**Benchtop robot arm for moving microplates**

**Who and why**
- Regional public-health laboratories, buying by framework tender. Staff now carry plates between readers, washers and racks by hand, and nothing moves overnight.
- 150 robots a year.

**What it must do**
- Carry one ANSI/SLAS microplate (127.76 x 85.48 mm, 14.35 mm high), up to 350 g, held by its long or its short sides. It must change from one hold to the other unaided.
- Serve instruments all round it, with the plate's middle up to 500 mm from the base axis, from bench level to 550 mm.
- Half a turn in 2 s; 500 mm of height in 1.2 s.
- Repeat a position within 0.5 mm.
- 1,500 plate moves a day, unattended.

**Where it must fit**
- Bench footprint at most 400 mm across; nothing above 900 mm, even in motion; at most 30 kg.
- Four existing racks dock at 90 degrees. Each straddles a block 52 mm wide, its face 169 mm from the axis, and hooks on ledges 6 mm thick, 25 mm above the bench. The ledges have 5.5 mm holes 159 mm out and 41 mm to either side.
- A separate control box with stop button supplies 36 V dc, 250 W for motion, and 24 V for control, through a 15-way D-sub.

**Safety and environment**
- On a stop or power cut, the arm stays at its height and keeps its plate. Staff can then raise it by hand with at most 50 N.
- A hand caught under the arm feels at most 80 N of steady force.
- A spilt plate must not reach the electrics in the base.

**Ownership**
- The laboratory's own technician swaps any motor's electronics within an hour, with hand tools.
- Few different spares; the tender scores them.
- Works cost at most EUR 8,000, without the control box.

The designer's answer:

**A column that never stands in the way**

A plate stays level, so I need three upright turning axes at most, plus a lift. A six-axis arm would add two geared joints that do nothing for this job, and the cost limit has no room for them.

The racks dock on all four sides. A fixed column beside the axis would shadow one of them. A fixed column on the axis would need a carriage that orbits it, and would take the place I want for regripping. So the column stands on a turntable, off-centre, and the arm reaches out over the axis on the other side. Wherever the upper arm points, the column is behind it.

The links are 208 mm from base axis to elbow, 198 mm to the wrist and 170 mm to the pads' middle: 576 mm in all. The first two are nearly equal, so the wrist can fold back to 10 mm from the base axis. The forearm passes under the upper arm, and the gripper under the forearm.

To change its hold, the robot puts the plate down on a nest in the middle of the turntable. The nest stands still on a post while the deck turns round it, so the gripper can come at the plate along or across. A plate's corners are 76.9 mm from its middle, so I keep the column 78 mm from the axis.

**What loads the arm**

Normal loads are small. The moving arm is estimated at 3.5 kg; with a plate, at 2 m/s², the lift needs 3.85 x 11.8 = 45 N. The drive limits the lift's upward pull to 100 N. The hard case is a finger caught under a shelf while that limit fails and the lift pulls with its peak of 170 N. Less the arm's 34 N, that leaves 136 N at the finger tips, 597 mm out.

That would tip a loose robot: 136 N x 0.447 m = 61 N m about the foot's edge, against 245 N x 0.15 m = 37 N m of weight. So the 300 mm steel foot plate takes four M6 bench bolts. Above it I use aluminium; the deck alone in steel would add about 6 kg and break the 30 kg limit.

At the elbow the same case gives 53 N m. Two 30 x 42 x 7 mm bearings with centres 23 mm apart see 2.3 kN each, against a static rating of about 2.9 kN. At the wrist it is 26 N m over 12.5 mm: 2.1 kN against about 2.3 kN. That is close, but a longer barrel would push the gripper lower. Preload comes on top, and the sum has to be redone with it.

One crossed-roller bearing, 80 x 165 x 22 mm, carries the deck. Two spaced bearings would raise it, and this one leaves a bore for the nest's post and a slip ring.

**Drives within the price**

Strain-wave gears would suit the joints, but three of them would take a large share of EUR 8,000. I use planetary heads and toothed belts instead.

- Base: 60 W, 10:1 and a 210:24 belt, 87.5:1. The outstretched arm and column have about 0.6 kg m², so 360 deg/s² takes 4 N m; 13 N m is available. The pinion walks round a fixed ring pulley, so the motor stands in the column's foot.
- Elbow: 40 W, 40:1. About 0.11 kg m² at 1,440 deg/s² takes 2.8 N m, above the rated 2.5 but well under the 5 N m peak.
- Wrist: a flat 30 W motor and two belts, 15.4:1. Starting takes about 0.8 N m, which is its rating; its peak is 1.6 N m.

For the lift, 500 mm in 1.2 s at 2 m/s² means 540 mm/s. A screw of 10 mm lead would turn at 3,200 rpm over some 700 mm, more than a 12 mm screw with one fixed and one supported end safely stands. A 15 mm belt has no such limit. Its pulley moves 75 mm a turn, so 750 mm/s needs 600 rpm, or 3,000 rpm at the 100 W motor through 5:1. A spring-applied brake holds the height. A release button on the column opens it after a stop. After a power cut a 24 V battery in the column feeds the coil through that button. The other axes turn level and need no brake.

One size 15 rail with a single block guides the lift. A second block would take its own length out of the travel. The caught finger puts about 136 N x 0.68 m = 93 N m on the block, and the arm's own weight some 10 N m more. That is about all this size stands, a weak spot that stays open: the block must become a longer one, or a hardware limit must cut the motor's peak, which would spare the wrist's bearings too.

**Holding on without power**

Air jaws would need a supply that the brief doesn't offer. A stepper turns a self-locking worm, and a pinion moves two opposed racks. The pads go from 79 to 135 mm apart, which covers both plate directions. At 12 N/kg a plate pulls with 4.2 N; two pads at 15 N need a friction coefficient of only 0.14. With the wrist at its full 720 deg/s it is 0.34, so they are faced with rubber. Each pad swings on an upright pin, so it lies flat when the finger bends.

**Leads that turn for ever**

A wound cable would send the arm the long way round every few moves. Slip rings at base, elbow and wrist avoid that. Up the lift, a flat cable 9 x 1 mm rolls at 21 mm radius in its own lane of the column. Each joint has its drive board on a shared bus, so few wires cross each joint. Two board types serve five motors, which keeps the spares list short.

**Making 150 a year**

The column's spine is an extrusion, which gives rail seat, belt lane and cable lane in one section; only the faces that set accuracy are milled. Base, deck, carriage and arm frames are milled from aluminium plate. The column covers are vacuum-formed ABS, because an injection tool over 700 mm long would weigh on each robot's cost. The upper arm's two shells are smaller and are moulded in aluminium tools. Forearm and gripper covers are printed in nylon powder, with no tool at all.

**Putting it together and opening it again**

The base is built first, with ring pulley, post and bearing. Deck and spine go on as one unit, then rail, carriage and lift drive. A fitting pin, pushed up through the floor, holds the base belt open until the pinion comes down and takes its place; a jack screw then tightens it. Arm, forearm and gripper follow. Three screws free the grey cover, and behind it are the power board and both of the column's drive boards. The release button sits on a bracket and its battery on the spine, so the blue cover comes off without a lead.

**Check against the brief**

- Payload 350 g: drives and grip meet it by calculation; grip on wet plates, and with several joints at full speed, is to be tested. Base, elbow and wrist all at full speed would need a coefficient of 1.2, so the controller caps a plate's sideways acceleration at 27 m/s².
- Both holds and regripping: met, 79 to 135 mm for widths of 85.5 and 127.8 mm, and the nest.
- Reach: met, 576 mm all round, for 500 mm.
- Height: met away from the base, where the pads' undersides go from just above the bench, low enough for a plate standing on it, to 622 mm above, for 550 mm. Missed close in: where the gripper hangs over the deck, the pads can't reach bench level: with its housing over the nest they stay some 40 mm up, or 50 mm if a plate lies there. Can the buyer keep lower plates 370 mm out, where the outstretched gripper clears the deck, and leave any shelf below 50 mm in the docked racks empty?
- Speed: met by calculation, half a turn in 1.5 s of the 2 s and 500 mm in 1.04 s of the 1.2 s.
- Repeat within 0.5 mm: to be tested. Gear play gives 0.1 mm from the base and 0.3 mm from the elbow, whose own encoder sees it.
- 1,500 moves a day: to be tested, above all flat cable and slip rings.
- Footprint: met, 342 of 400 mm. Height: met, 808 of 900 mm with the arm at its top. Mass: met, estimated at 25 to 27 of 30 kg.
- Racks and D-sub: met, with blocks 52 mm wide, faces at 169 mm, 6 mm ledges 25 mm up, their 5.5 mm holes 159 mm out and 41 mm aside, and 15 ways.
- Supply: to be tested; rated motor powers add up to 233 W of the 250 W, before losses and joint peaks. The controller must cap their sum, and that cap has to be worked out.
- Stop and power cut: brake and worm hold; to be tested. Raising by hand after a stop takes 38 N with a plate, plus gearbox friction, which may add 12 N at most, also to be tested. After a power cut the control box has no 24 V for the brake, so the battery opens it through the same button: the coil takes 6 W / 24 V = 0.25 A, which 1.4 Ah give for over five hours. The force is the same 38 N plus friction; this too is to be tested.
- Hand under the arm: 34.3 N of arm, 3.4 N of plate and a 20 N drive limit make 58 N of the 80 N; the limit is to be tested. Upward the motor's peak would press with 136 N, so the drive limits its upward pull to 100 N: less the arm's 34 N, that leaves 66 N. This limit too is to be tested.
- Spills: the deck's lip overlaps the base, and a rib under the nest guards its plug; to be tested. Missed at the column: its slot and vents stay open to splashes, which can run through the base motor's window and the feed cable's groove in the deck into the base; a sill round each is needed and isn't in the model yet.
- Board swap in an hour: to be tested; the gripper's board is the slowest.
- Spares: partly missed; two drive board types serve all motors, but no two motors or slip rings are alike, and the battery adds a part. The base could share the elbow's gearmotor: 2.5 x 87.5/40 = 5.5 N m is enough. Whether its play, 10 arcmin instead of 5, and its shaft, 6 mm instead of 10 mm, allow that has to be worked out and tried.
- Cost: not costed, and to be priced against EUR 8,000 before release. Belt drives, formed covers, the single rail and the shared boards serve it.

One point stays open in the travel. The lower buffer stands on a 25 mm post. It stops the arm's root 7 mm above a plate left in the nest, or 3 mm from full speed, when the buffer gives 4 mm. A 12 mm post would clear the empty nest by 6 mm, but let the root hit such a plate. The pads can still strike the bench while the buffer gives, so a taught limit keeps them off it. Should that fail, only a post some 4 mm taller would save them; whether they then still grip a plate on the bench has to be tried.

The shared gearmotor is not in the model that follows.

1. Before release: settle the lift's longer block or hardware limit, the deck's sills, the power cap and the price; test the battery, the lower buffer, and the limits on upward pull and sideways acceleration.
2. Meanwhile: try the shared gearmotor and ask the buyer.

design.py (build123d, millimetres) builds the pieces and their assembly, and ends with product, the parts list, where each made piece names the folder of its shop programs. Its other words: bodies: what moves as one, the first standing still; joins: how the copies of a body hold; joints: a tree, each at 0 in the pose drawn; after: joints that move first; holds_by: the pair that keeps a setting, or hand, or load; stops: copies that meet at the end of a range; couples: gears, screws, belts and cables; cables: drawn only; order: each copy with the way it comes from, and how far; show: about six seconds of the product at work; carries: the load of its use; yearly: how many are made in a year; spec: the ratings, loads, sizes and flows of such a product; drives: what moves each axis; tools: tool points with their payload. Part 1 of 5:

FILE: design.py
"""Four-axis benchtop microplate mover: turntable, lift, elbow, wrist and a two-finger gripper."""
import math
from functools import cache

from build123d import *


# ---------------------------------------------------------------- standard sizes
PITCH = {2: 0.4, 2.5: 0.45, 3: 0.5, 4: 0.7, 5: 0.8, 6: 1, 8: 1}  # M8 is the sensors' fine thread
CLEAR = {2: 2.4, 2.5: 2.9, 3: 3.4, 4: 4.5, 5: 5.5, 6: 6.6}  # ISO 273 medium
HEAD = {2: 3.8, 2.5: 4.5, 3: 5.5, 4: 7, 5: 8.5, 6: 10}  # ISO 4762
COUNTERBORE = {2: 4.2, 2.5: 5, 3: 6, 4: 8, 5: 9.5, 6: 11}
KEY = {2: 1.5, 2.5: 2, 3: 2.5, 4: 3, 5: 4, 6: 5}
SUNK = 2.24  # ISO 10642: head over thread diameter
CAP, BUTTON, FLAT, GRUB = "ISO4762", "ISO7380", "ISO10642", "ISO4026"
LEAD_IN, PRESS, BOND = 0.4, 0.02, 0.05  # chamfer; a pressed part's hole is that much under, a bonded one's that much over
FOIL, THIN, PLATE, THICK = 0.46, 1.52, 3.04, 4.76  # stock sheet
SHIM, CLAMP_GAP = 0.3, 0.2  # a bearing pair's preload shim; a shaft ends that far short of the hub that clamps its rings
FLANGE, FLANGE_SEAT = 1.1, 0.5  # how far a pulley's flange stands out past its teeth; the length of its spigot
KEY_W = {6: 2, 8: 2, 10: 3}  # DIN 6885 keys by shaft; they stand 0.4 of that proud
BOARD_T, BOARD_CORNER = 1.6, 3
MICROPLATE = (127.76, 85.48)  # ANSI/SLAS 1 footprint
# Belt forms by pitch (2GT, AT3, 5M): pitch line over the land, back over the pitch line
BELT = {2: (0.254, 0.38), 3: (0.205, 0.6), 5: (0.571, 1.17)}
ROUND_GROOVE = {2: (1.3, 0.13), 5: (3.175, 0.47)}  # diameter, centre under the land
AT_GROOVE = (1.1, 1.5, 25)  # AT3 without backlash: depth, width at the root, flank angle


def polar(r, angles, centre=(0, 0)):
    return [(centre[0] + r * math.cos(math.radians(a)), centre[1] + r * math.sin(math.radians(a))) for a in angles]


def grid(xs, ys):
    return [(x, y) for x in xs for y in ys]


def both(*points):
    """Points and their mirror images across the middle plane."""
    return [(x, side * y) for x, y in points for side in (1, -1)]


def pitch_r(pitch, teeth):
    return pitch * teeth / (2 * math.pi)


def tip_r(pitch, teeth):
    return pitch_r(pitch, teeth) - BELT[pitch][0]


def centres(pitch, large, small, teeth, width):
    """The distance between two pulleys at which an endless belt is taut."""
    r1, r2 = pitch_r(pitch, large), pitch_r(pitch, small)
    c = pitch * teeth / 2
    for _ in range(40):
        a = math.asin((r1 - r2) / c)
        c -= (2 * c * math.cos(a) + r1 * (math.pi + 2 * a) + r2 * (math.pi - 2 * a) - pitch * teeth) / (2 * math.cos(a))
    return c


# ---------------------------------------------------------------- skeleton
UPPER_ARM, FOREARM, HAND = 208, 198, 191  # together the reach of 597
# At the bottom of the travel the pads are 0.5 over the bench, and the root is 7 over a plate in the nest. A taught limit keeps the pads off the bench, for the buffer gives 4
LIFT_TRAVEL, ARM_LOWEST = 622, 87
ARM_Z, FORE_Z, HAND_Z = 566, 559, 510  # undersides of the arm's root, the forearm and the gripper
LIFT_RANGE = (ARM_LOWEST - ARM_Z, ARM_LOWEST + LIFT_TRAVEL - ARM_Z)
# Belt drives: pitch, teeth of the large and the small pulley, teeth of the belt, its width
# At peak torque base, elbow and wrist pull 259, 164 and 74 N; an AT3 tooth bears 3 N a mm of width, which gives them 288, 210 and 108 N
BASE_BELT, LIFT_BELT, ELBOW_BELT = (3, 210, 24, 223, 16), (5, 15, 15, 290, 15), (3, 64, 16, 206, 10)
MOTOR_BELT, WRIST_BELT = (2, 72, 14, 102, 6), (3, 45, 15, 89, 6)
# Ball bearings: bore, outside, width
ELBOW_BEARING, WRIST_BEARING, SMALL_BEARING = (30, 42, 7), (20, 32, 7), (4, 8, 3)
SMALL_SEAT = SMALL_BEARING[1] + 0.03  # the small ones are bonded in
THRUST_BEARING = (5, 10, 4)  # behind the worm
# Gearheads: diameter, pilot, radius of the four screws, their thread
BASE_GEARHEAD, ELBOW_GEARHEAD = (40, 26, 17, 4), (36, 22, 14, 3)

# ---------------------------------------------------------------- base
FOOT_D, FOOT_T, FOOT_WINDOW = 300, 12.7, 160
BASE_R, BASE_TOP = 171, 43.5
STATIONS, STATION_HALF, STATION_FACE = (0, 90, 180, 270), 26, 169
POCKET_R, POCKET_Z, POCKET_END, POCKET_END_SHORT, POCKET_CORNER = 152, 25, 34.5, 22.5, 5
POCKET_HOLE, POCKET_HOLE_D = (159, 41), 5.5
RELIEF_CHORD, RELIEF_Z = 147, 19
RIM_CORNER = 0.5  # the upright edges of stations and pockets, which a hand meets
PANEL_ANGLE, PANEL_FACE, PANEL_W, PANEL_Z, PANEL_SCREW, PANEL_OPENING = 45, 163.5, 84, (14, 43), 38, 68
BLANK_ANGLE, BLANK_FACE, BLANK_W, BLANK_SCREW, BLANK_OPENING = 135, 166, 66, 25, 40
SOCKET_Z, JACK_AT, JACK_W, DSUB_SCREW, SOCKET_DEPTH = 31, 26.5, 11.4, 16.66, 12  # DA-15 to IEC 60807, RJ10 jacks
INTERFACE_BOARD = (65, 22)
CAVITY_R, FLOOR_Z, BOSS_R, BOSS_Z = 147, 18, 112, 23.5  # the boss is the belt's lower flange, and carries it while it is slack
MAIN_BEARING, MAIN_BEARING_Z, MAIN_ROLLERS = (80, 165, 22), 21.5, 124
INNER_SCREWS, OUTER_SCREWS = polar(48.5, range(18, 378, 36)), polar(74, range(0, 360, 36))
RING_SCREWS, RING_DOWEL = polar(91, range(0, 360, 45)), polar(91, [112.5])
FOOT_SCREWS = polar(91, (22.5, 157.5, 202.5, 337.5))
BENCH_BOLTS, BENCH_DOWELS = polar(130, STATIONS), polar(130, (112.5, 292.5))  # M6 and 6 mm dowels from under the bench
NEST_POST_D, NEST_POST_Z, NEST_DOWEL, NEST_SEAT = 20, (16.5, 59.5), (-6.5, 0), 1.5  # the post on which the nest stands still
LEAD_HOLE, LEAD_HOLE_D = polar(18, [PANEL_ANGLE]), 12  # for the slip ring's lower lead
CABLE_WAY, PLUG_WAY = 20, ((128, 152), (-17, 17))  # that lead's slot in the foot, and its way up to the interface board
HOME_R = 128  # the home sensor passes over a steel screw head at this radius
RING_H = BASE_BELT[4] + 0.6
BASE_BELT_Z = BOSS_Z + RING_H / 2

# ---------------------------------------------------------------- turntable
DECK_UNDER, DECK_RIM, DECK_TOP, DECK_FLAT_R, DECK_EDGE = 44.5, 54, 60, 72, 4
DECK_LIP, DECK_HUB_R, DECK_SPIGOT_Z, DECK_SCREW_Z = (144.2, 146.4, 41.5), 56, 40.5, 54.5  # labyrinth, bearing seat and the seats of its screws
SPIGOT_R = (MAIN_BEARING[0] - 0.03) / 2
PLINTH_X, PLINTH_Y, PLINTH_CORNER, PLINTH_RAMP = 67, (-132, 102), 8, 20  # the deck is level here, under the column, and rises to it at that many degrees
NEST_HUB_R, NEST_HUB_TOP = 69, 61.5  # the deck rises in a blend to just under the disc
DISC_R, DISC_Z, DISC_BOSS_D = 71, (62, 65), 28
DAM_R, DAM_TOP, DAM_PLAY = (66, 68), 63.5, (1, 0.5)  # an unbroken rib on the hub reaches into a groove in the disc, and keeps spills from plug and slip ring
NEST_PLAY, NUB_H, NUB_LEAD = 0.4, 3, (1.1, 30)  # a side round a plate; the nubs' lead-in, across and in degrees
SIDE_NUB, END_NUB = (40, 18, 4), (20, 8, 4)  # from the middle of that side, length, thickness
SWEPT_R = 78  # the column keeps this far from the axis, to pass the corners of a plate in the nest
DECK_BORE, SLIP_TAB = 46, (-30, 0)  # round the slip ring, and the screw that turns its housing
GROOVE_W, GROOVE_Z, GROOVE_PATH = 8, 52, [(107, 0), (124, 0), (152, 34)]  # the feed cable's groove under the spine
UNDERPASS_X, UNDERPASS_Z = (57, 120), 56  # from the disc to the spine it runs in the deck's underside, so that the top is closed
PLUG_WELL = ((12, 62), (-8, 8), (47.5, NEST_HUB_TOP))  # where it is plugged to the slip ring, under the disc
FEED_PLUG = ((30, 55), (-6.5, 6.5), (PLUG_WELL[2][0], 58.5))
BASE_MOTOR_ANGLE, BASE_MOTOR_SEAT = 35.7, 49
BASE_MOTOR = polar(centres(*BASE_BELT), [BASE_MOTOR_ANGLE])[0]
BASE_PLATE, BASE_PLATE_T, BASE_PLATE_SCREWS = ((-27.5, 29), (-20, 20)), 5, grid((-22, 22), (-14, 14))
TAKE_UP, BELT_WINDOW = (-3, 2), (36, 32)  # the plate's travel along x, from slack to worn; the opening under it
MANDREL, MANDREL_D = polar(math.hypot(BASE_MOTOR[0] + TAKE_UP[0], BASE_MOTOR[1]), [BLANK_ANGLE]), 23  # a fitting pin comes up here, and holds the belt open for the pinion
LIP_RELIEF = ((-35, -11), (-27, -17.5))  # lets the plate be lifted out past the slot's lip
JACK_LUG, JACK_AT_LUG = ((33, 41), (-28, -10), (0, 19.5)), (-24, 15.5)  # a screw in this lug bears on the spine's back and tightens the belt
BASE_SENSOR = polar(HOME_R, [-51])

# ---------------------------------------------------------------- column
COLUMN_FRONT, COLUMN_R, COVER_TOP, COVER_GAP = 68, 169, 774, 0.2
SLOT_HALF, LIP_EDGE, COVER_EDGE, COVER_SEAM, COVER_WALL = 24, 37, 37.5, 10, 3
BLUE, GREY = -1, 1  # the side of each cover
# Half widths at foot, middle and top; draft of the front; slant of the side in plan; front and rear edge radii
COVER_FORM = {BLUE: ((130, 85, 61.5), 3, 0, (5, 5)), GREY: ((100, 108.5, 98), 4, 6.5, (6, 14))}
COVER_FORM_X = 74  # where the half widths are taken
VENT_Z, VENT_W, VENT_SIDE_X, VENT_REAR_Y = [97 + 39 * k for k in range(17)], 6.35, 106, 50
GROOVE_LEVELS, GROOVE_TOOL, GROOVE_DEEP = [113 + 36 * k for k in range(18)], 3.175, 0.5
COVER_SCREWS = {BLUE: grid([102], (197, 439, 668)), GREY: grid([105], (272, 468, 665))}
COVER_HOLE, COVER_HOLE_D, POST_D = (82, 478), 9, 10
BAND_T, BAND_W, BAND_PROUD = 8, 7, 0.7
CAP_TOP, CAP_CROWN, CAP_PEAK, CAP_WALL = 800, 370, (78, 3), 2.5
CAP_SCREWS, TOP_PLATE_Z = [(84, -18), (84, 34), (146, 0)], COVER_TOP + THICK
# The spine's section: a rail seat on a box, with a lane for the belt and one for the cable
RAIL_SEAT, SEAT_T, BOX_HALF, BOX_WALL, LANE_HALF, SPINE_HALF = 99, 9, 17, 3, 48, 53
SPINE_FRONT, LANE_BACK, BACK_T, DUCT_BACK = 76, 128, 4, 162
RAIL_EDGE = (2.5, 2)  # height and width of the rib against which the rail is laid
SPINE_BOLTS, SPINE_DOWELS = both((104.5, 11), (132, 38), (158.5, 10.5)), both((132, 25))
TOP_SCREWS = SPINE_BOLTS[:4]
RAIL_Z, RAIL_HOLES = (64, 773), [98 + 60 * k for k in range(12)]
LIFT_RAIL = dict(w=15, h=15, waist=11, screw=4, head=7.5, sink=5.3, top=28, gap=4.3, wide=34, long=61.4, steel=39.4, holes=grid((-13, 13), (-13, 13)), deep=5)
LIP_SCREWS = grid([81], [97 + 160 * k for k in range(5)])
# The lift belt turns its smooth back to the slot; a finger can't pass the 8 mm between its edge and the spine to reach where it runs onto a pulley
LIFT_X, LIFT_Y, LIFT_Z, LIFT_HOLE, GEARBOX = 108, -(BOX_HALF + LANE_HALF) / 2, 81, 30, 42  # drive pulley and its gearbox
IDLER_Z, AXLE_D, AXLE_SCREWS = LIFT_Z + centres(*LIFT_BELT), 8, grid([LIFT_X], (LIFT_Y + 12.4, LIFT_Y - 12.4))
LIFT_SCREWS = grid((LIFT_X - 16.5, LIFT_X + 16.5), (LIFT_Z - 16.5, LIFT_Z + 16.5))
GEARBOX_RELIEF = 1  # the deck stays that far from the gearbox, which its pilot alone locates
# A buffer of 170 N/mm stops the arm from full speed in 4.1 mm, with 700 N; the root is 7 mm over a plate in the nest when the lower one touches
BUFFER_AT, BUFFER_D, BUFFER_H, BUFFER_POST, BUFFER_STUD = (86, LIFT_Y), 12, 12, 25, 6
BUTTON_SEAT, BUTTON_FACE, BUTTON_SCREWS = 68, 79, grid([105], (COVER_HOLE[1] - 5, COVER_HOLE[1] + 5))  # the brake's release, sunk in the blue cover's hole
BRACKET_Z, BRACKET_SCREWS, BRACKET_POST = 222, grid((96, 108), [242]), 8  # carries the lowest blue screw past the lift motor
BATTERY, BATTERY_LUG, BATTERY_AT, BATTERY_SCREWS = (37, 140, 19), 3, (105.5, 335), grid([105.5], (260, 410))  # opens the brake through the release button after a power cut
AXIS_BOARD, AXIS_BOARD_HOLES, AXIS_BOARDS = (44, 70), grid((-18, 18), (-31, 31)), [(107, 210), (107, 335)]
POWER_BOARD, POWER_BOARD_HOLES, POWER_BOARD_AT = (44, 50), grid((-18, 18), (-21, 21)), (107, 399)
DUCT_HOLE, LANE_HOLE, GROMMET, LIFT_SENSOR = (145, 262), (116, 490), 14, (96, 758)
# The lift's flat cable rolls in the grey lane: one leg lies on a bed, the other runs behind the slot's lip, and a fin fences it from the block
LOOP_W, LOOP_T, LOOP_Y, LOOP_BED, LOOP_FIXED_Z, FIN_X, FIN_Y = 9, 1, 33, 126.5, 430, (87, 103), (18.5, 20.5)
LOOP_CLAMP, LOOP_SCREWS = (10, 20.5, 4), (LOOP_Y - 7, LOOP_Y + 7)  # holds each end of the loop
LIGHT_BOARD, LIGHT_BOARD_AT, LIGHT_BOARD_HOLES = (44, 24), (106, 68), grid((-18, 18), [0])

# ---------------------------------------------------------------- upper arm; heights over the underside of its root
ARM_BACK, ROOT_FRONT, ARM_HALF, ARM_WIDEST, NOSE_R = 64, 17.5, 59, 30, 40.5
ARM_UNDER, ARM_SEAM, ARM_TOP, ARM_CROWN, ARM_DRAFT, ARM_WALL, SEAM_GAP = 32, 42, 99, 7000, 3.4, 2.5, 0.3
ROOT_BLEND = 3  # between the root's front and the arm's underside
LEAST_DRAFT, LAP = 0.55, 2  # the root's upright faces lean that much
SHUT_OFF, ARM_FILLET = 3.5, 1.5  # the sides of the carriage's notch lean that much, for the mould's halves shut on each other there; the cover's inside corners
COLLAR_R, COLLAR_TOP, NOTCH_X = 39, 54.5, 7
ARM_COVER_SCREWS, ARM_BOSSES = both((-9, 30), (-130, 26)), both((-81, 44))
ARM_POST_Z = (38, 88)  # spacers tie the cover to the pan
FRAME_Z, FRAME_FLOOR, FRAME_HALF, FRAME_NOSE, FRAME_BACK, RIB, FORK_HALF = (34.5, 66), 39, 38, 33, 60.5, 4, 25
CARRIAGE_X, CARRIAGE_Z, NECK_HALF, SHELF_X, MOTOR_BAY = (61, 71), (10, 66), 18.5, (22, 59), 20.5
BLOCK_Z, BLOCK_EDGE = 29, 4  # the rail's block lies against an edge of that height
NECK_STEP, LUG_X = (66, 59), (82, 92)  # the carriage is lower where it passes under the top plate; the lug that meets the buffers
LUG_TOP = COVER_TOP - BUFFER_H - ARM_LOWEST - LIFT_TRAVEL
FRAME_SCREWS, FRAME_DOWELS = both((28.5, 31.5), (54, 31.5)), both((41, 31.5))
BELT_ARM_T, FLAG_SCREWS = 3.5, grid([66], (48.5, 55.5))
CLAMP_Z, CLAMP_LONG, CLAMP_HALF, CLAMP_SCREWS, CLAMP_T = 33.75, 21, 13, (LIFT_Y + 10.2, LIFT_Y - 10.2), 4.5
ELBOW_MOTOR_X = centres(*ELBOW_BELT) - UPPER_ARM
ELBOW_PLATE_SCREWS = both((41, 31.5), (10, 31.5))
ELBOW_BELT_Z, ELBOW_SHAFT_Z, ELBOW_BORE, ELBOW_SCREWS = 76.4, (32, 70), 15, polar(11.25, (45, 135, 225, 315))
ELBOW_SEAT, ELBOW_LIP = ELBOW_BEARING[1] + 0.03, 1.5
ELBOW_TAB, ELBOW_HEAD, ELBOW_CODE = (46, 0), (40, -25), (54, 44)  # from the elbow axis; the read head's radius and angle; its code ring
JOINT_BOARD, JOINT_BOARD_HOLES, ELBOW_BOARD_X = (30, 36), grid((-12, 12), (-15, 15)), -90

# ---------------------------------------------------------------- forearm; from the elbow axis, heights over its underside
TIP_R, FORE_SEAM, FORE_TOP, FORE_CROWN, FORE_WALL, HUB_Z = 25.5, 5, 34.7, 2750, 2, (18, 35, 41)
BARREL_R, BARREL_Z, TIP_NOTCH = 24.5, (-11, 8), 11
END_CAP_SEAM, END_CAP_TAB = ((3, -39), (-15, 36)), 3
LID_SCREWS, END_CAP_SCREW, FORE_POSTS = both((-14, 22)), (-30, 0), both((78, 19), (146, 19))
FORE_FRAME_Z, WEB_Z, FORE_RIB, HUB_R, HUB_BORE_R = (2, 18), (8, 10.5), 3, 34.5, 27.5
RIB_END, YOKE_X, ROOT_CORNER = FOREARM - 12, FOREARM - 40, 12  # under the web a solid yoke ties the ribs round the barrel, and they flare at their root
HUB_SCREWS, HUB_DOWELS = polar(31, (75, 150, 210, 285)), polar(31, (112.5, 247.5))
BOARD_WELL = ((-16.5, 16.5), (-19.5, 19.5), (6, FORE_FRAME_Z[1]))  # sinks the wrist's board, to leave room over its plugs
COUNTERSHAFT_X = FOREARM - centres(*WRIST_BELT)
WRIST_MOTOR_X = COUNTERSHAFT_X - centres(*MOTOR_BELT)
FLAT_MOTOR_SCREWS = polar(13, (60, 180, 300))
BRIDGE_SCREWS, BARREL_SCREWS, BARREL_SPIGOT = both((COUNTERSHAFT_X, 21)), polar(20, (30, 90, 270, 330)), 34
YOKE_SCREWS = polar(21, (138, 166, 194, 222))  # hold the barrel between the ribs, where the gripper's moment goes into the frame
MOTOR_BELT_Z, WRIST_BELT_Z, COMPOUND_Z = 5.3, 14.4, (2, 8.6, 11.2, 17.6)
STEM_D, WHEEL_HUB_D = 11, 17  # of the compound pulley and the wheel on it
BELT_CEILING, LID_RECESS = 9, 0.7  # the room over and under the first belt
WRIST_SHAFT_Z, WRIST_BORE, WRIST_SCREWS = (-12, 13), 9, polar(7.25, (45, 135, 225, 315))
WRIST_TAB, WRIST_HEAD, WRIST_CODE = polar(31, [198])[0], (31, 162), (34, 26)  # from the wrist axis, as at the elbow

# ---------------------------------------------------------------- gripper; from the wrist axis, heights over its underside
STEM_R, STEM_HALF, BAR_X, BAR_HALF, BAR_NOSE = 27, 30, (-85.5, -49), 58.5, -92
HAND_SEAM, HAND_TOP, HAND_CROWN, HAND_DRAFT, HAND_WALL = 26, 37, 280, 2, 2
WINDOWS, WINDOW_W, WINDOW_Z = (-9, 0, 9), 6.5, (17, 29)
JAW_X, JAW_HALF, JAW_Z = -72, 8, (-3, 6.5)
GRIP_SHUT, GRIP_OPEN, GRIP_NOW = 79, 135, 132  # between the pads: under a plate's width above its flange (82.9 at most), over its length
JAW_OUT, JAW_TRAVEL = (GRIP_NOW - GRIP_SHUT) / 2, (GRIP_OPEN - GRIP_SHUT) / 2
FINGER_SCREWS = grid((JAW_X - 5, JAW_X + 5), [3])
FINGER_DOWELS, FINGER_DOWEL = grid((JAW_X - 5.5, JAW_X + 5.5), [-0.8]), (2, 8, 4.5)  # they set the finger's pitch: diameter, length, depth in the jaw
DOWEL_PLAY = 0.25  # the rear dowel has that much each way in a slot, along the line between the two
PAD_L, PAD_SPAN, PAD_FACE_T, FINGER_TIP_H = 42, (-30.5, -19), 1, 5.2
FINGER_T = THICK  # hardened; the full grip bends it 0.6 mm and 0.5 degrees
# Each pad swings on an upright pin through its middle, so that it lies flat on the plate however the finger bends
PAD_T, PAD_GAP, PAD_FLOAT, PAD_PIN = 2.2, 0.8, 0.1, (2, 10)
PAD_X, PAD_SWING = PAD_L / 2 - HAND, math.degrees(math.asin(2 * PAD_GAP / PAD_L))
JAW_END = GRIP_SHUT / 2 + PAD_FACE_T + PAD_T + PAD_GAP
PAN_X, PAN_HALF, PAN_Z, PAN_SCREWS = (-87, -51.5), 43, (-7.5, -3.5, 0), both((-56, 36))
PAN_DOWELS = both((-56, 29.5))  # bring the pinion's lower bearing under its upper one
# Miniature guide 9: the full grip and the payload put 1.8, 0.4 and 0.2 N m on a block that bears 7.4, 7.4 and 11.8, under a third in all
GRIP_RAIL = dict(w=9, h=6.5, waist=7.4, screw=3, head=6, sink=3.5, top=10, gap=2, wide=20, long=28.9, steel=18.9, holes=grid((-5, 5), (-7.5, 7.5)), deep=3)
GRIP_RAIL_Y, GRIP_RAIL_HOLES, GRIP_BLOCK_Y, GRIP_SEAT = (3, 60), (21.5, 41.5), 17.5, 13.5
RAIL_ROOM = 0.3  # between a rail and the rear wall of its groove
RAIL_RIB, JAW_WAY = (4, 46, 22.5), 10.8  # half width, end and top of the ribs that take the rails' screws; half the opening for a jaw
CHASSIS_Z, CHASSIS_HUB_Z, HAND_BOARD_X, HAND_STANDOFF = (12.5, 17.3), (26, 34, 40), 1, 16
BEAM_X, BEAM_Y, GUSSET = (-76, -14.5), (-22, -6), 4.5  # beam and hub bear the lift's peak force on the fingers at 150 MPa
MODULE, PINION_TEETH, WHEEL_TEETH, WORM_D, RACK_Z = 0.5, 30, 24, 9, (-3, 0)
RACK_TIP, RACK_END, RACK_TEETH, RACK_BACK, JAW_FLOOR = -31, 8.5, 23, 11.5, 1.4
WORM_Y, WORM_Z, STEPPER_X, STEPPER_PLATE_T = (WORM_D + MODULE * WHEEL_TEETH) / 2, 19.6, -53, 4.7
STEPPER_SCREWS = grid((WORM_Y - 11.5, WORM_Y + 11.5), (WORM_Z - 11.5, WORM_Z + 11.5))  # NEMA 11
STEPPER_PLATE_SCREWS, HAND_LID_SCREWS, CAMERA_SCREWS = grid([-10.5], (22, 30)), both((-57, 46)), both((-84.5, 10))

# ---------------------------------------------------------------- bought units
BASE_GEARMOTOR, ELBOW_GEARMOTOR = (112, 10, 26), (62, 6, 23)  # length, shaft diameter, shaft length
LIFT_MOTOR_H, LIFT_SHAFT, FLAT_MOTOR, STEPPER = 108, (8, 28), (42, 16, 4, 8), (28, 38, 5, 24)
FLAT_DEEP, HUB_LONG = 0.5, 6.5  # the flat on a small motor's shaft; the hub of a pulley
SLIP_RING_D, SLIP_RING_Z, SLIP_COLLAR, CAPSULE_LONG = 42, (FLOOR_Z, 57.4), (30, 5.5), 32
STANDOFF, JACK_POST, TAB_T, TAB_POST = 7, 4.8, 1, 18
CODE_T, HEAD_T, FOOT = 1, 3, 0.5  # a code ring, its read head, and the foot under a read head or a tab
CLINCH_SHANK = 5.4  # of a self-clinching nut M4

# Where each board's sockets stand, from its middle
AXIS_SOCKETS = {"bus in": (-10, -22), "motor": (11, -22), "encoder": (11, 22), "aux": (0, 30.5), "release": (-13, 22)}
POWER_SOCKETS = {"feed": (3, -18), "base": (-12, -6), "lift": (12, -6), "arm": (0, 19)}
JOINT_SOCKETS = {"bus in": (0, 14.5), "bus out": (0, -14.5), "motor": (11.5, 0), "encoder": (-11.5, 0)}


# ---------------------------------------------------------------- features
UP, DOWN = (Align.CENTER, Align.CENTER, Align.MIN), (Align.CENTER, Align.CENTER, Align.MAX)
CUT = Mode.SUBTRACT


def spots(axis, level, points):
    """Places on the face that looks along axis at that level; the points give the other two coordinates."""
    k = "XYZ".index(axis[1])
    way = [int(axis[0] + "1") * (i == k) for i in range(3)]
    return [Plane(origin=(*p[:k], level, *p[k:]), z_dir=way).location for p in points]


def moved(points, by):
    return [(x + by[0], y + by[1]) for x, y in points]


def disc(d, z0, z1, at=((0, 0),), mode=Mode.ADD):
    with Locations(*[(x, y, z0) for x, y in at]):
        Cylinder(d / 2, z1 - z0, align=UP, mode=mode)


def block(x, y, z, r=0, mode=Mode.ADD):
    """A block between two values on each axis, with upright corners of radius r."""
    with BuildSketch(Plane.XY.offset(min(z))) as plan:
        with Locations((sum(x) / 2, sum(y) / 2)):
            size = abs(x[1] - x[0]), abs(y[1] - y[0])
            RectangleRounded(*size, r) if r else Rectangle(*size)
    extrude(plan.sketch, abs(z[1] - z[0]), mode=mode)


def prism(sketch, z0, z1, mode=Mode.ADD):
    extrude(Pos(0, 0, z0) * sketch, z1 - z0, dir=(0, 0, 1), mode=mode)


def turned(profile):
    """A body of revolution about z from (radius, z) corners."""
    with BuildSketch(Plane.XZ) as section:
        Polygon(*profile, align=None)
    revolve(section.sketch, Axis.Z)


def holes(places, d, depth):
    with Locations(*places):
        Cylinder(d / 2, depth, align=DOWN, mode=CUT)


def cones(places, small, large):
    with Locations(*places):
        Cone(small / 2, large / 2, (large - small) / 2, align=DOWN, mode=CUT)


def tapped(places, d, depth, blind=False):
    holes(places, d, depth)
    if blind:
        holes(places, round(d - PITCH[d], 2), depth + 3 * PITCH[d])


def counterbored(places, d, depth, sink):
    holes(places, CLEAR[d], depth)
    holes(places, COUNTERBORE[d], sink)


def countersunk(places, d, depth):
    holes(places, CLEAR[d], depth)
    cones(places, CLEAR[d], SUNK * d)


def seat(places, d, depth):
    """A bore with a lead-in."""
    holes(places, d, depth)
    cones(places, d, d + 2 * LEAD_IN)


def slots(points, d, play, z0, z1):
    """Slots along x, with that much play each way."""
    with BuildSketch() as cut:
        with Locations(*points):
            SlotCenterToCenter(2 * play, d)
    prism(cut.sketch, z0, z1, CUT)


def grooves(pitch, teeth, z0, z1, turn=0):
    """A toothed pulley's grooves."""
    r = tip_r(pitch, teeth)
    with BuildSketch() as cut:
        with PolarLocations(r, teeth, turn):
            if pitch in ROUND_GROOVE:
                d, under = ROUND_GROOVE[pitch]
                with Locations((-under, 0)):
                    Circle(d / 2)
            else:
                deep, root, flank = AT_GROOVE
                mouth = root + 2 * (deep + 0.1) * math.tan(math.radians(flank))
                Polygon((-deep, -root / 2), (0.1, -mouth / 2), (0.1, mouth / 2), (-deep, root / 2), align=None)
    prism(cut.sketch, z0, z1, CUT)


def gearhead_screws(gearhead):
    return polar(gearhead[2], (45, 135, 225, 315))


def rod_profile(d, z0, z1, c=LEAD_IN):
    """A round bar with a lead-in at each end."""
    return [(0, z0), (d / 2 - c, z0), (d / 2, z0 + c), (d / 2, z1 - c), (d / 2 - c, z1), (0, z1)]


def round_corners(sketch, r, where):
    fillet([v for v in sketch.vertices() if where(v)], r)


def taper(x0, r0, x1, r1):
    """The plan of a link: two circles and the tangents between them."""
    a = math.asin((r0 - r1) / (x1 - x0))
    p, q = [(x + r * math.sin(a), r * math.cos(a)) for x, r in ((x0, r0), (x1, r1))]
    with BuildSketch() as plan:
        with BuildLine():
            Line(p, q)
            ThreePointArc(q, (x1 + r1, 0), (q[0], -q[1]))
            Line((q[0], -q[1]), (p[0], -p[1]))
            ThreePointArc((p[0], -p[1]), (x0 - r0, 0), p)
        make_face()
    return plan.sketch


def crown(plane, at, top, r):
    """Keeps what lies under an arc of radius r."""
    with BuildSketch(plane) as arc:
        with Locations((at, top - r)):
            Circle(r)
    extrude(arc.sketch, 300, both=True, mode=Mode.INTERSECT)


def involute(teeth, thin=0.04):
    """The outline of a spur gear of MODULE, 20 degrees, with a tooth on x."""
    r = MODULE * teeth / 2
    base, root, tip = r * math.cos(math.radians(20)), r - 1.25 * MODULE, r + MODULE
    roll = lambda q: math.tan(a := math.acos(min(base / q, 1))) - a
    half = lambda q: math.degrees((math.pi * MODULE / 4 - thin / 2) / r + roll(r) - roll(q))
    with BuildSketch() as gear:
        with BuildLine():
            for k in range(teeth):
                at = lambda q, side, n=k: polar(q, [360 * n / teeth + side * half(q)])[0]
                ThreePointArc(at(root, -1), at(r, -1), at(tip, -1))
                Line(at(tip, -1), at(tip, 1))
                ThreePointArc(at(tip, 1), at(r, 1), at(root, 1))
                Line(at(root, 1), at(root, -1, k + 1))
        make_face()
    return gear.sketch


# ---------------------------------------------------------------- base
def make_foot_plate():
    with BuildPart() as part:
        disc(FOOT_D, 0, FOOT_T)
        disc(FOOT_WINDOW, 0, FOOT_T, mode=CUT)
        with BuildSketch(Location((0, 0, 0), PANEL_ANGLE)):  # the cable's way to the panel
            SlotCenterPoint((100, 0), (130, 0), CABLE_WAY)
        extrude(amount=FOOT_T, mode=CUT)
        disc(MANDREL_D + 1, 0, FOOT_T, MANDREL, CUT)
        countersunk(spots("-Z", 0, FOOT_SCREWS), 5, FOOT_T)
        tapped(spots("-Z", 0, BENCH_BOLTS), 6, FOOT_T)
        holes(spots("-Z", 0, BENCH_DOWELS), 6 + PRESS, FOOT_T)
    return part.part


def rim_pocket(side, end):
    """The pocket on one side of the station on x, out to the angle end."""
    with BuildSketch() as plan:
        corners = [(0, 0), *polar(2 * BASE_R, (0, side * end))]
        Polygon(*corners[::side], align=None)
        Circle(POCKET_R, mode=CUT)
        Rectangle(5 * BASE_R, 2 * STATION_HALF, mode=CUT)
        round_corners(plan, POCKET_CORNER, lambda v: math.hypot(v.X, v.Y) < BASE_R)
    return plan.sketch


def rim_spots(angle, face, offsets, z):
    return [Rot(0, 0, angle) * at for at in spots("+X", face, grid(offsets, [z]))]


def make_base_ring():
    with BuildPart() as part:
        disc(2 * BASE_R, FOOT_T, BASE_TOP)
        disc(2 * CAVITY_R, FLOOR_Z, BASE_TOP, mode=CUT)
        disc(2 * BOSS_R, FLOOR_Z, BOSS_Z)
        seat(spots("+Z", BOSS_Z, [(0, 0)]), MAIN_BEARING[1] + 0.15, BOSS_Z - MAIN_BEARING_Z)
        disc(MAIN_ROLLERS + 10, FLOOR_Z, BOSS_Z, mode=CUT)
        for station in STATIONS:
            turn = Rot(0, 0, station)
            for side in (1, -1):
                short = (station + 45 * side) % 360 == PANEL_ANGLE
                prism(turn * rim_pocket(side, POCKET_END_SHORT if short else POCKET_END), POCKET_Z, BASE_TOP, CUT)
                with BuildSketch() as relief:  # a stack's foot slides under the rim here
                    with Locations((RELIEF_CHORD + 20, side * (STATION_HALF + 40))):
                        RectangleRounded(40, 80, POCKET_CORNER)
                prism(turn * relief.sketch, FOOT_T, RELIEF_Z, CUT)
            holes([turn * at for at in spots("+Z", POCKET_Z, both(POCKET_HOLE))], POCKET_HOLE_D, POCKET_Z - RELIEF_Z)
        for angle, face in [(a, STATION_FACE) for a in STATIONS] + [(PANEL_ANGLE, PANEL_FACE), (BLANK_ANGLE, BLANK_FACE)]:
            with Locations(Rot(0, 0, angle) * Pos(face + 10, 0, 0)):
                Box(20, 120, BASE_TOP, align=UP, mode=CUT)
        upright = [e for e in part.edges().filter_by(Axis.Z) if math.hypot(e.center().X, e.center().Y) > PANEL_FACE]
        at_pockets = [e for e in upright if math.isclose(e.length, BASE_TOP - POCKET_Z)]
        at_feet = [e for e in upright if e.center().Z < RELIEF_Z and math.isclose(min(abs(e.center().X), abs(e.center().Y)), STATION_HALF)]
        fillet(at_pockets + at_feet, RIM_CORNER)
        for angle, face, width, screw in ((PANEL_ANGLE, PANEL_FACE, PANEL_OPENING, PANEL_SCREW), (BLANK_ANGLE, BLANK_FACE, BLANK_OPENING, BLANK_SCREW)):
            with Locations(Rot(0, 0, angle) * Pos(150, 0, FLOOR_Z)):
                Box(50, width, BASE_TOP, align=UP, mode=CUT)
            tapped(rim_spots(angle, face, (-screw, screw), sum(PANEL_Z) / 2), 3, 6, blind=True)
        with BuildSketch(Location((0, 0, FOOT_T), PANEL_ANGLE)):
            with Locations((sum(PLUG_WAY[0]) / 2, 0)):
                RectangleRounded(*[b - a for a, b in PLUG_WAY], POCKET_CORNER)
        extrude(amount=FLOOR_Z - FOOT_T, mode=CUT)
        disc(LEAD_HOLE_D, FOOT_T, FLOOR_Z, LEAD_HOLE, CUT)
        disc(MANDREL_D, FOOT_T, FLOOR_Z, MANDREL, CUT)
        seat(spots("+Z", FLOOR_Z, [(0, 0)]), NEST_POST_D + 0.02, NEST_SEAT)
        disc(CLEAR[4], FOOT_T, FLOOR_Z, mode=CUT)
        disc(3 - PRESS, FOOT_T, FLOOR_Z, [NEST_DOWEL], CUT)
        for d, z, points in ((5, MAIN_BEARING_Z, OUTER_SCREWS), (4, BOSS_Z, RING_SCREWS), (5, BOSS_Z, FOOT_SCREWS), (4, FLOOR_Z, [(-HOME_R, 0)])):
            tapped(spots("+Z", z, points), d, z - FOOT_T)
        holes(spots("+Z", BOSS_Z, RING_DOWEL), 6 - PRESS, BOSS_Z - FOOT_T)
    return part.part


def rim_plate(width, screw):
    with BuildSketch() as plate:
        RectangleRounded(width, PANEL_Z[1] - PANEL_Z[0], 1.5)
        with Locations((-screw, 0), (screw, 0)):
            Circle(CLEAR[3] / 2, mode=CUT)
    return plate.sketch


def d_shape(w, h, r):
    """The outline of a D-sub shell."""
    lean = h * math.tan(math.radians(10))
    with BuildSketch() as shell:
        Polygon((lean - w / 2, -h / 2), (w / 2 - lean, -h / 2), (w / 2, h / 2), (-w / 2, h / 2), align=None)
        fillet(shell.vertices(), r)
    return shell.sketch


def make_connector_panel():
    with BuildPart() as part:
        with BuildSketch():
            add(rim_plate(PANEL_W, PANEL_SCREW))
            with Locations((0, SOCKET_Z - sum(PANEL_Z) / 2)):
                add(d_shape(27.5, 9.5, 2.5), mode=CUT)
                with Locations((-DSUB_SCREW, 0), (DSUB_SCREW, 0)):
                    Circle(CLEAR[3] / 2, mode=CUT)
                with Locations((-JACK_AT, 0), (JACK_AT, 0)):
                    RectangleRounded(JACK_W + 0.6, JACK_W + 0.6, 0.8, mode=CUT)
        extrude(amount=THIN)
    return part.part


def make_blank_plate():
    with BuildPart() as part:
        extrude(rim_plate(BLANK_W, BLANK_SCREW), THIN)
    return part.part


def ring_blank(stock=0):
    """The ring pulley before it is hobbed."""
    with BuildPart() as part:
        disc(2 * (tip_r(*BASE_BELT[:2]) + stock), 0, RING_H)
        seat(spots("+Z", RING_H, [(0, 0)]), MAIN_BEARING[1] + 0.2, RING_H)
        cones(spots("-Z", 0, [(0, 0)]), MAIN_BEARING[1] + 0.2, MAIN_BEARING[1] + 0.2 + 2 * LEAD_IN)
        counterbored(spots("+Z", RING_H, RING_SCREWS), 4, RING_H, 4.5)
        holes(spots("+Z", RING_H, RING_DOWEL), 6 + PRESS, RING_H)
    return part.part


def make_ring_pulley():
    with BuildPart() as part:
        add(ring_blank())
        grooves(*BASE_BELT[:2], 0, RING_H, BASE_MOTOR_ANGLE)
    return part.part


NEST_POST_PROFILE = rod_profile(NEST_POST_D - 0.02, *NEST_POST_Z)


def make_nest_post():
    """Stands on the base and carries the nest through the turning deck; its two ends are alike"""
    with BuildPart() as part:
        turned(NEST_POST_PROFILE)
        for way, z in zip(("-Z", "+Z"), NEST_POST_Z):
            tapped(spots(way, z, [(0, 0)]), 4, 10, blind=True)
            holes(spots(way, z, [NEST_DOWEL]), 3 + PRESS, 6.5)
    return part.part


def dam_plan(play=0):
    with BuildSketch() as plan:
        Circle(DAM_R[1] + play)
        Circle(DAM_R[0] - play, mode=CUT)
    return plan.sketch


def make_centre_disc():
    """The nest on which a plate is put down to be gripped the other way round. It stands still, and the base axis turns the
    gripper's approach: 62.2 degrees take it along the plate, 27.8 across."""
    long, short = [size + 2 * NEST_PLAY for size in MICROPLATE]
    top, (lead, slant), low = DISC_Z[1] + NUB_H, NUB_LEAD, NEST_POST_Z[1] - NEST_SEAT
    with BuildPart() as part:
        disc(2 * DISC_R, *DISC_Z)
        disc(DISC_BOSS_D, low, DISC_Z[0])
        prism(dam_plan(DAM_PLAY[0]), DISC_Z[0], DAM_TOP + DAM_PLAY[1], CUT)
        with BuildSketch(Plane.XY.offset(DISC_Z[1])):
            with GridLocations(2 * SIDE_NUB[0], short + SIDE_NUB[2], 2, 2):
                Rectangle(SIDE_NUB[1], SIDE_NUB[2])
            with GridLocations(long + END_NUB[2], 2 * END_NUB[0], 2, 2):
                Rectangle(END_NUB[2], END_NUB[1])
            Circle(DISC_R - 0.5, mode=Mode.INTERSECT)
        extrude(amount=NUB_H)
        with BuildSketch(Plane.XY.offset(top)):
            Rectangle(long + 2 * lead, short + 2 * lead)
        extrude(amount=lead / math.tan(math.radians(slant)), dir=(0, 0, -1), taper=slant, mode=CUT)
        seat(spots("-Z", low, [(0, 0)]), NEST_POST_D + 0.02, NEST_SEAT)
        holes(spots("-Z", NEST_POST_Z[1], [NEST_DOWEL]), 3 - PRESS, 3.5)
        countersunk(spots("+Z", DISC_Z[1], [(0, 0)]), 4, DISC_Z[1] - NEST_POST_Z[1])
    return part.part


# ---------------------------------------------------------------- turntable
def plinth_plan(wider=0):
    """The level pad under the column."""
    with BuildSketch() as plan:
        with Locations((PLINTH_X - wider, PLINTH_Y[0] - wider)):
            RectangleRounded(BASE_R + 2 * wider, PLINTH_Y[1] - PLINTH_Y[0] + 2 * wider, PLINTH_CORNER + wider, align=(Align.MIN, Align.MIN))
    return plan.sketch


def deck_fall():
    """What is taken off the deck round the plinth: it falls from the middle to a rounded rim."""
    low, high = DECK_UNDER + 1, DECK_TOP - DECK_UNDER
    with BuildPart() as part:
        with BuildSketch(Plane.XZ) as section:
            Polygon((DECK_FLAT_R, DECK_TOP), (BASE_R, DECK_RIM), (BASE_R, low), (BASE_R + 5, low), (BASE_R + 5, DECK_TOP + 1), (DECK_FLAT_R, DECK_TOP + 1), align=None)
            round_corners(section, DECK_EDGE, lambda v: (v.X, v.Y) == (BASE_R, DECK_RIM))
        revolve(axis=Axis.Z)
        extrude(Pos(0, 0, DECK_UNDER) * plinth_plan(high / math.tan(math.radians(PLINTH_RAMP))), high, taper=90 - PLINTH_RAMP, mode=CUT)
    return part.part


def base_plate_plan(travel=(0, 0), room=0):
    """The base motor's plate with its arm to the jack's lug, or the room that it sweeps."""
    (x0, x1), (y0, y1) = BASE_PLATE
    (x2, x3), (y2, y3), _ = JACK_LUG
    back, out = travel[0] - room, travel[1] + room
    with BuildSketch() as plan:
        Polygon((x0 + back, y0 - room), (x2 + back, y0 - room), (x2 + back, y2 - room), (x3 + out, y2 - room), (x3 + out, y3 + room),
                (x1 + out, y3 + room), (x1 + out, y1 + room), (x0 + back, y1 + room), align=None)
        fillet(plan.vertices(), 3.3)
    return plan.sketch


def relief_plan():
    """The pocket under the lift's gearbox."""
    with BuildSketch() as plan:
        with Locations((LIFT_X, -SPINE_HALF - GEARBOX / 2)):
            RectangleRounded(GEARBOX + 2 * GEARBOX_RELIEF, GEARBOX + 2 * GEARBOX_RELIEF, 3.3)
    return plan.sketch


def make_deck():
    high, blend = DECK_TOP - DECK_UNDER, NEST_HUB_TOP - DECK_TOP
    with BuildPart() as part:
        disc(2 * BASE_R, DECK_UNDER, DECK_TOP)
        add(deck_fall(), mode=CUT)
        with BuildSketch(Plane.XZ):
            with BuildLine():
                Polyline((NEST_HUB_R, NEST_HUB_TOP), (0, NEST_HUB_TOP), (0, DECK_TOP), (NEST_HUB_R + blend, DECK_TOP))
                RadiusArc((NEST_HUB_R + blend, DECK_TOP), (NEST_HUB_R, NEST_HUB_TOP), blend)
            make_face()
        revolve(axis=Axis.Z)
        prism(dam_plan(), NEST_HUB_TOP, DAM_TOP)
        disc(2 * DECK_LIP[1], DECK_LIP[2], DECK_UNDER)
        disc(2 * DECK_LIP[0], DECK_LIP[2], DECK_UNDER, mode=CUT)
        disc(2 * DECK_HUB_R, MAIN_BEARING_Z + MAIN_BEARING[2], DECK_UNDER)
        disc(2 * SPIGOT_R, DECK_SPIGOT_Z + LEAD_IN, DECK_UNDER)
        with Locations((0, 0, DECK_SPIGOT_Z)):
            Cone(SPIGOT_R - LEAD_IN, SPIGOT_R, LEAD_IN, align=UP)
        disc(DECK_BORE, DECK_SPIGOT_Z, NEST_HUB_TOP, mode=CUT)
        for d, points in ((5, INNER_SCREWS), (3, [SLIP_TAB])):
            counterbored(spots("+Z", NEST_HUB_TOP, points), d, NEST_HUB_TOP - DECK_SPIGOT_Z, NEST_HUB_TOP - DECK_SCREW_Z)
        tapped(spots("+Z", DECK_TOP, [BUFFER_AT]), 4, 8, blind=True)
        prism(relief_plan(), DECK_TOP - GEARBOX_RELIEF, DECK_TOP, CUT)
        block(*PLUG_WELL, 5, CUT)
        block(UNDERPASS_X, (-GROOVE_W / 2, GROOVE_W / 2), (DECK_UNDER, UNDERPASS_Z), 3.3, CUT)
        with BuildSketch() as groove:
            with BuildLine(mode=Mode.PRIVATE) as path:
                FilletPolyline(*GROOVE_PATH, radius=20)
            SlotArc(path.wire(), GROOVE_W)
        prism(groove.sketch, GROOVE_Z, NEST_HUB_TOP, CUT)
        prism(Pos(*BASE_MOTOR) * base_plate_plan(TAKE_UP, 0.5), BASE_MOTOR_SEAT, DECK_TOP, CUT)
        slots([BASE_MOTOR], BELT_WINDOW[1], (BELT_WINDOW[0] - BELT_WINDOW[1]) / 2, DECK_UNDER, DECK_TOP)
        tapped(spots("+Z", DECK_TOP, moved(BASE_PLATE_SCREWS, BASE_MOTOR)), 3, DECK_TOP - DECK_LIP[2])
        tapped(spots("+Z", DECK_TOP, BASE_SENSOR), 8, high)
        counterbored(spots("-Z", DECK_UNDER, SPINE_BOLTS), 6, high, 6.5)
        holes(spots("+Z", DECK_TOP, SPINE_DOWELS), 4 - PRESS, high)
    return part.part

def make_base_motor_plate():
    (x0, x1), (y0, _), (_, top) = JACK_LUG
    with BuildPart() as part:
        prism(base_plate_plan(), 0, BASE_PLATE_T)
        block(*LIP_RELIEF, (0, BASE_PLATE_T), 3.3, CUT)
        block((x0, x1), (y0, BASE_PLATE[1][0]), (BASE_PLATE_T, top), 3.3)
        seat(spots("+Z", BASE_PLATE_T, [(0, 0)]), BASE_GEARHEAD[1] + 0.02, 2.5)
        disc(BASE_GEARHEAD[1] - 4, 0, BASE_PLATE_T, mode=CUT)
        countersunk(spots("-Z", 0, gearhead_screws(BASE_GEARHEAD)), BASE_GEARHEAD[3], BASE_PLATE_T)
        slots(moved(BASE_PLATE_SCREWS, (-sum(TAKE_UP) / 2, 0)), CLEAR[3], (TAKE_UP[1] - TAKE_UP[0]) / 2, 0, BASE_PLATE_T)
        tapped(spots("+X", x1, [JACK_AT_LUG]), 4, x1 - x0)
    return part.part


# ---------------------------------------------------------------- column
@cache
def spine_section():
    inner = BOX_HALF - BOX_WALL
    with BuildSketch() as section:
        Polygon((SPINE_FRONT, -SPINE_HALF), (LANE_BACK + BACK_T, -SPINE_HALF), (LANE_BACK + BACK_T, -BOX_HALF), (DUCT_BACK + 2.5, -BOX_HALF),
                (DUCT_BACK + 2.5, -COVER_SEAM + 0.5), (COLUMN_R, -COVER_SEAM + 0.5), (COLUMN_R, 0), (RAIL_SEAT, 0), (RAIL_SEAT, -BOX_HALF),
                (LANE_BACK, -BOX_HALF), (LANE_BACK, -LANE_HALF), (SPINE_FRONT, -LANE_HALF), align=None)
        mirror(about=Plane.XZ)
        Circle(COLUMN_R, mode=Mode.INTERSECT)
        with Locations((RAIL_SEAT, -LIFT_RAIL["w"] / 2)):
            Rectangle(*RAIL_EDGE, align=(Align.MAX, Align.MAX))
        Polygon((FIN_X[0], FIN_Y[0]), (RAIL_SEAT, FIN_Y[0]), (RAIL_SEAT, BOX_HALF), (FIN_X[1], BOX_HALF), (FIN_X[1], FIN_Y[1]), (FIN_X[0], FIN_Y[1]), align=None)
        round_corners(section, 0.8, lambda v: v.X == FIN_X[0])
        with Locations((LOOP_BED, LOOP_Y)):
            Rectangle(LANE_BACK - LOOP_BED, LOOP_CLAMP[1] + 2, align=(Align.MIN, Align.CENTER))
        for x0, x1 in ((RAIL_SEAT + SEAT_T, LANE_BACK), (LANE_BACK + BACK_T, DUCT_BACK)):
            with Locations(((x0 + x1) / 2, 0)):
                RectangleRounded(x1 - x0, 2 * inner, 2, mode=CUT)
        with Locations(*SPINE_BOLTS):
            Circle(5.4)
        with Locations(*SPINE_DOWELS):
            Circle(4.4)
    return section.sketch


def column_board_holes():
    return [p for at in AXIS_BOARDS for p in moved(AXIS_BOARD_HOLES, at)] + moved(POWER_BOARD_HOLES, POWER_BOARD_AT)


def make_spine():
    wall = SPINE_HALF - LANE_HALF
    with BuildPart() as part:
        prism(spine_section(), DECK_TOP, COVER_TOP)
        tapped(spots("-X", RAIL_SEAT, grid([0], RAIL_HOLES)), 4, SEAT_T)
        tapped(spots("-Z", DECK_TOP, SPINE_BOLTS), 6, 14, blind=True)
        holes(spots("-Z", DECK_TOP, SPINE_DOWELS), 4 + PRESS, 11)
        tapped(spots("+Z", COVER_TOP, TOP_SCREWS), 4, 9, blind=True)
        blue, grey = (lambda points: spots("-Y", -SPINE_HALF, points)), (lambda points: spots("+Y", SPINE_HALF, points))
        tapped(blue(LIP_SCREWS + BUTTON_SCREWS + BATTERY_SCREWS) + grey(LIP_SCREWS + column_board_holes()), 3, wall)
        tapped(blue(COVER_SCREWS[BLUE][1:] + BRACKET_SCREWS + LIFT_SCREWS) + grey(COVER_SCREWS[GREY]), 4, wall)
        tapped(grey([LIFT_SENSOR]), 8, wall)
        holes(blue([(LIFT_X, LIFT_Z)]), LIFT_HOLE, wall)
        tapped(spots("-X", LOOP_BED, grid(LOOP_SCREWS, [LOOP_FIXED_Z])), 2.5, 5.5, blind=True)
        holes(grey([LANE_HOLE]), GROMMET, wall)
        holes(spots("+Y", BOX_HALF, [DUCT_HOLE]), GROMMET, 2 * BOX_HALF)
    return part.part


@cache
def lip_section():
    """Its face is bevelled, so that it passes a plate in the nest."""
    web, (inner, outer) = COLUMN_FRONT + 5.5, [math.sqrt(SWEPT_R ** 2 - y ** 2) for y in (SLOT_HALF, LIP_EDGE)]
    with BuildSketch() as section:
        Polygon((inner, SLOT_HALF), (inner + 3, SLOT_HALF), (inner + 3, SLOT_HALF + 3), (SPINE_FRONT, SLOT_HALF + 6), (SPINE_FRONT, SPINE_HALF),
                (85, SPINE_HALF), (85, SPINE_HALF + 2.5), (web, SPINE_HALF + 2.5), (web, LIP_EDGE), (outer, LIP_EDGE), align=None)
        round_corners(section, 0.8, lambda v: (v.X, v.Y) != (SPINE_FRONT, SPINE_HALF))
    return section.sketch


def make_slot_lip():
    middle = LIP_SCREWS[2][1]
    with BuildPart() as part:
        prism(lip_section(), DECK_TOP + 1 - middle, middle - DECK_TOP - 1)
        countersunk(spots("+Y", SPINE_HALF + 2.5, moved(LIP_SCREWS, (0, -middle))), 3, 2.5)
    return part.part


def cover_arc(side):
    """Centre (y, z) and radius of the arc that a cover's side follows from foot to top."""
    levels = (DECK_TOP, (DECK_TOP + COVER_TOP) / 2, COVER_TOP)
    arc = Edge.make_three_point_arc(*[(side * y, z) for y, z in zip(COVER_FORM[side][0], levels)])
    return arc.arc_center.X, arc.arc_center.Y, arc.radius


def cover_half(side, x, z):
    """How far a cover's side stands from the middle plane."""
    y0, z0, r = cover_arc(side)
    skew = math.radians(COVER_FORM[side][2])
    return (side * y0 + side * math.sqrt(r * r - (z - z0) ** 2)) / math.cos(skew) - (x - COVER_FORM_X) * math.tan(skew)


def cover_front(side, y):
    return COLUMN_FRONT + 0.5 + (abs(y) - COVER_EDGE) * math.tan(math.radians(COVER_FORM[side][1]))


def round_column(plan, side, inset):
    """Rounds the front and the rear edge on one side of a plan of the column."""
    corners = sorted((Vector(v) for v in plan.vertices() if side * v.Y > 45), key=lambda v: v.X)
    for corner, r in zip(corners, COVER_FORM[side][3]):
        fillet(plan.vertices().sort_by_distance(corner)[0], max(r - inset, 1))


@cache
def column_body(side, inset, low, high, rim=COVER_SEAM):
    """One half of the column as a solid: drafted front, rear concentric with the turntable, curved side."""
    with BuildPart() as part:
        for z in [low + (high - low) * k / 6 for k in range(7)]:
            half = lambda x: cover_half(side, x, z) - inset
            corners = [(cover_front(side, rim) + inset, rim), (200, rim), (200, half(200)), (cover_front(side, half(73)) + inset, half(73 + inset))]
            with BuildSketch(Plane.XY.offset(z)) as plan:
                Polygon(*[(x, side * y) for x, y in corners][::side], align=None)
                with Locations(Rot(0, 0, 180)):
                    Circle(COLUMN_R - inset, mode=Mode.INTERSECT)
                round_column(plan, side, inset)
        loft()
    return part.part


def cover_shell(side):
    with BuildPart() as part:
        add(column_body(side, 0, DECK_TOP + COVER_GAP, COVER_TOP - COVER_GAP))
        add(column_body(side, COVER_WALL, DECK_TOP - 10, COVER_TOP + 10, 5), mode=CUT)
        block((50, 100), (-COVER_EDGE, COVER_EDGE), (0, 800), mode=CUT)
        holes(spots("+Y" if side == GREY else "-Y", side * 140, COVER_SCREWS[side]), POST_D + 0.2, 100)
    return part.part
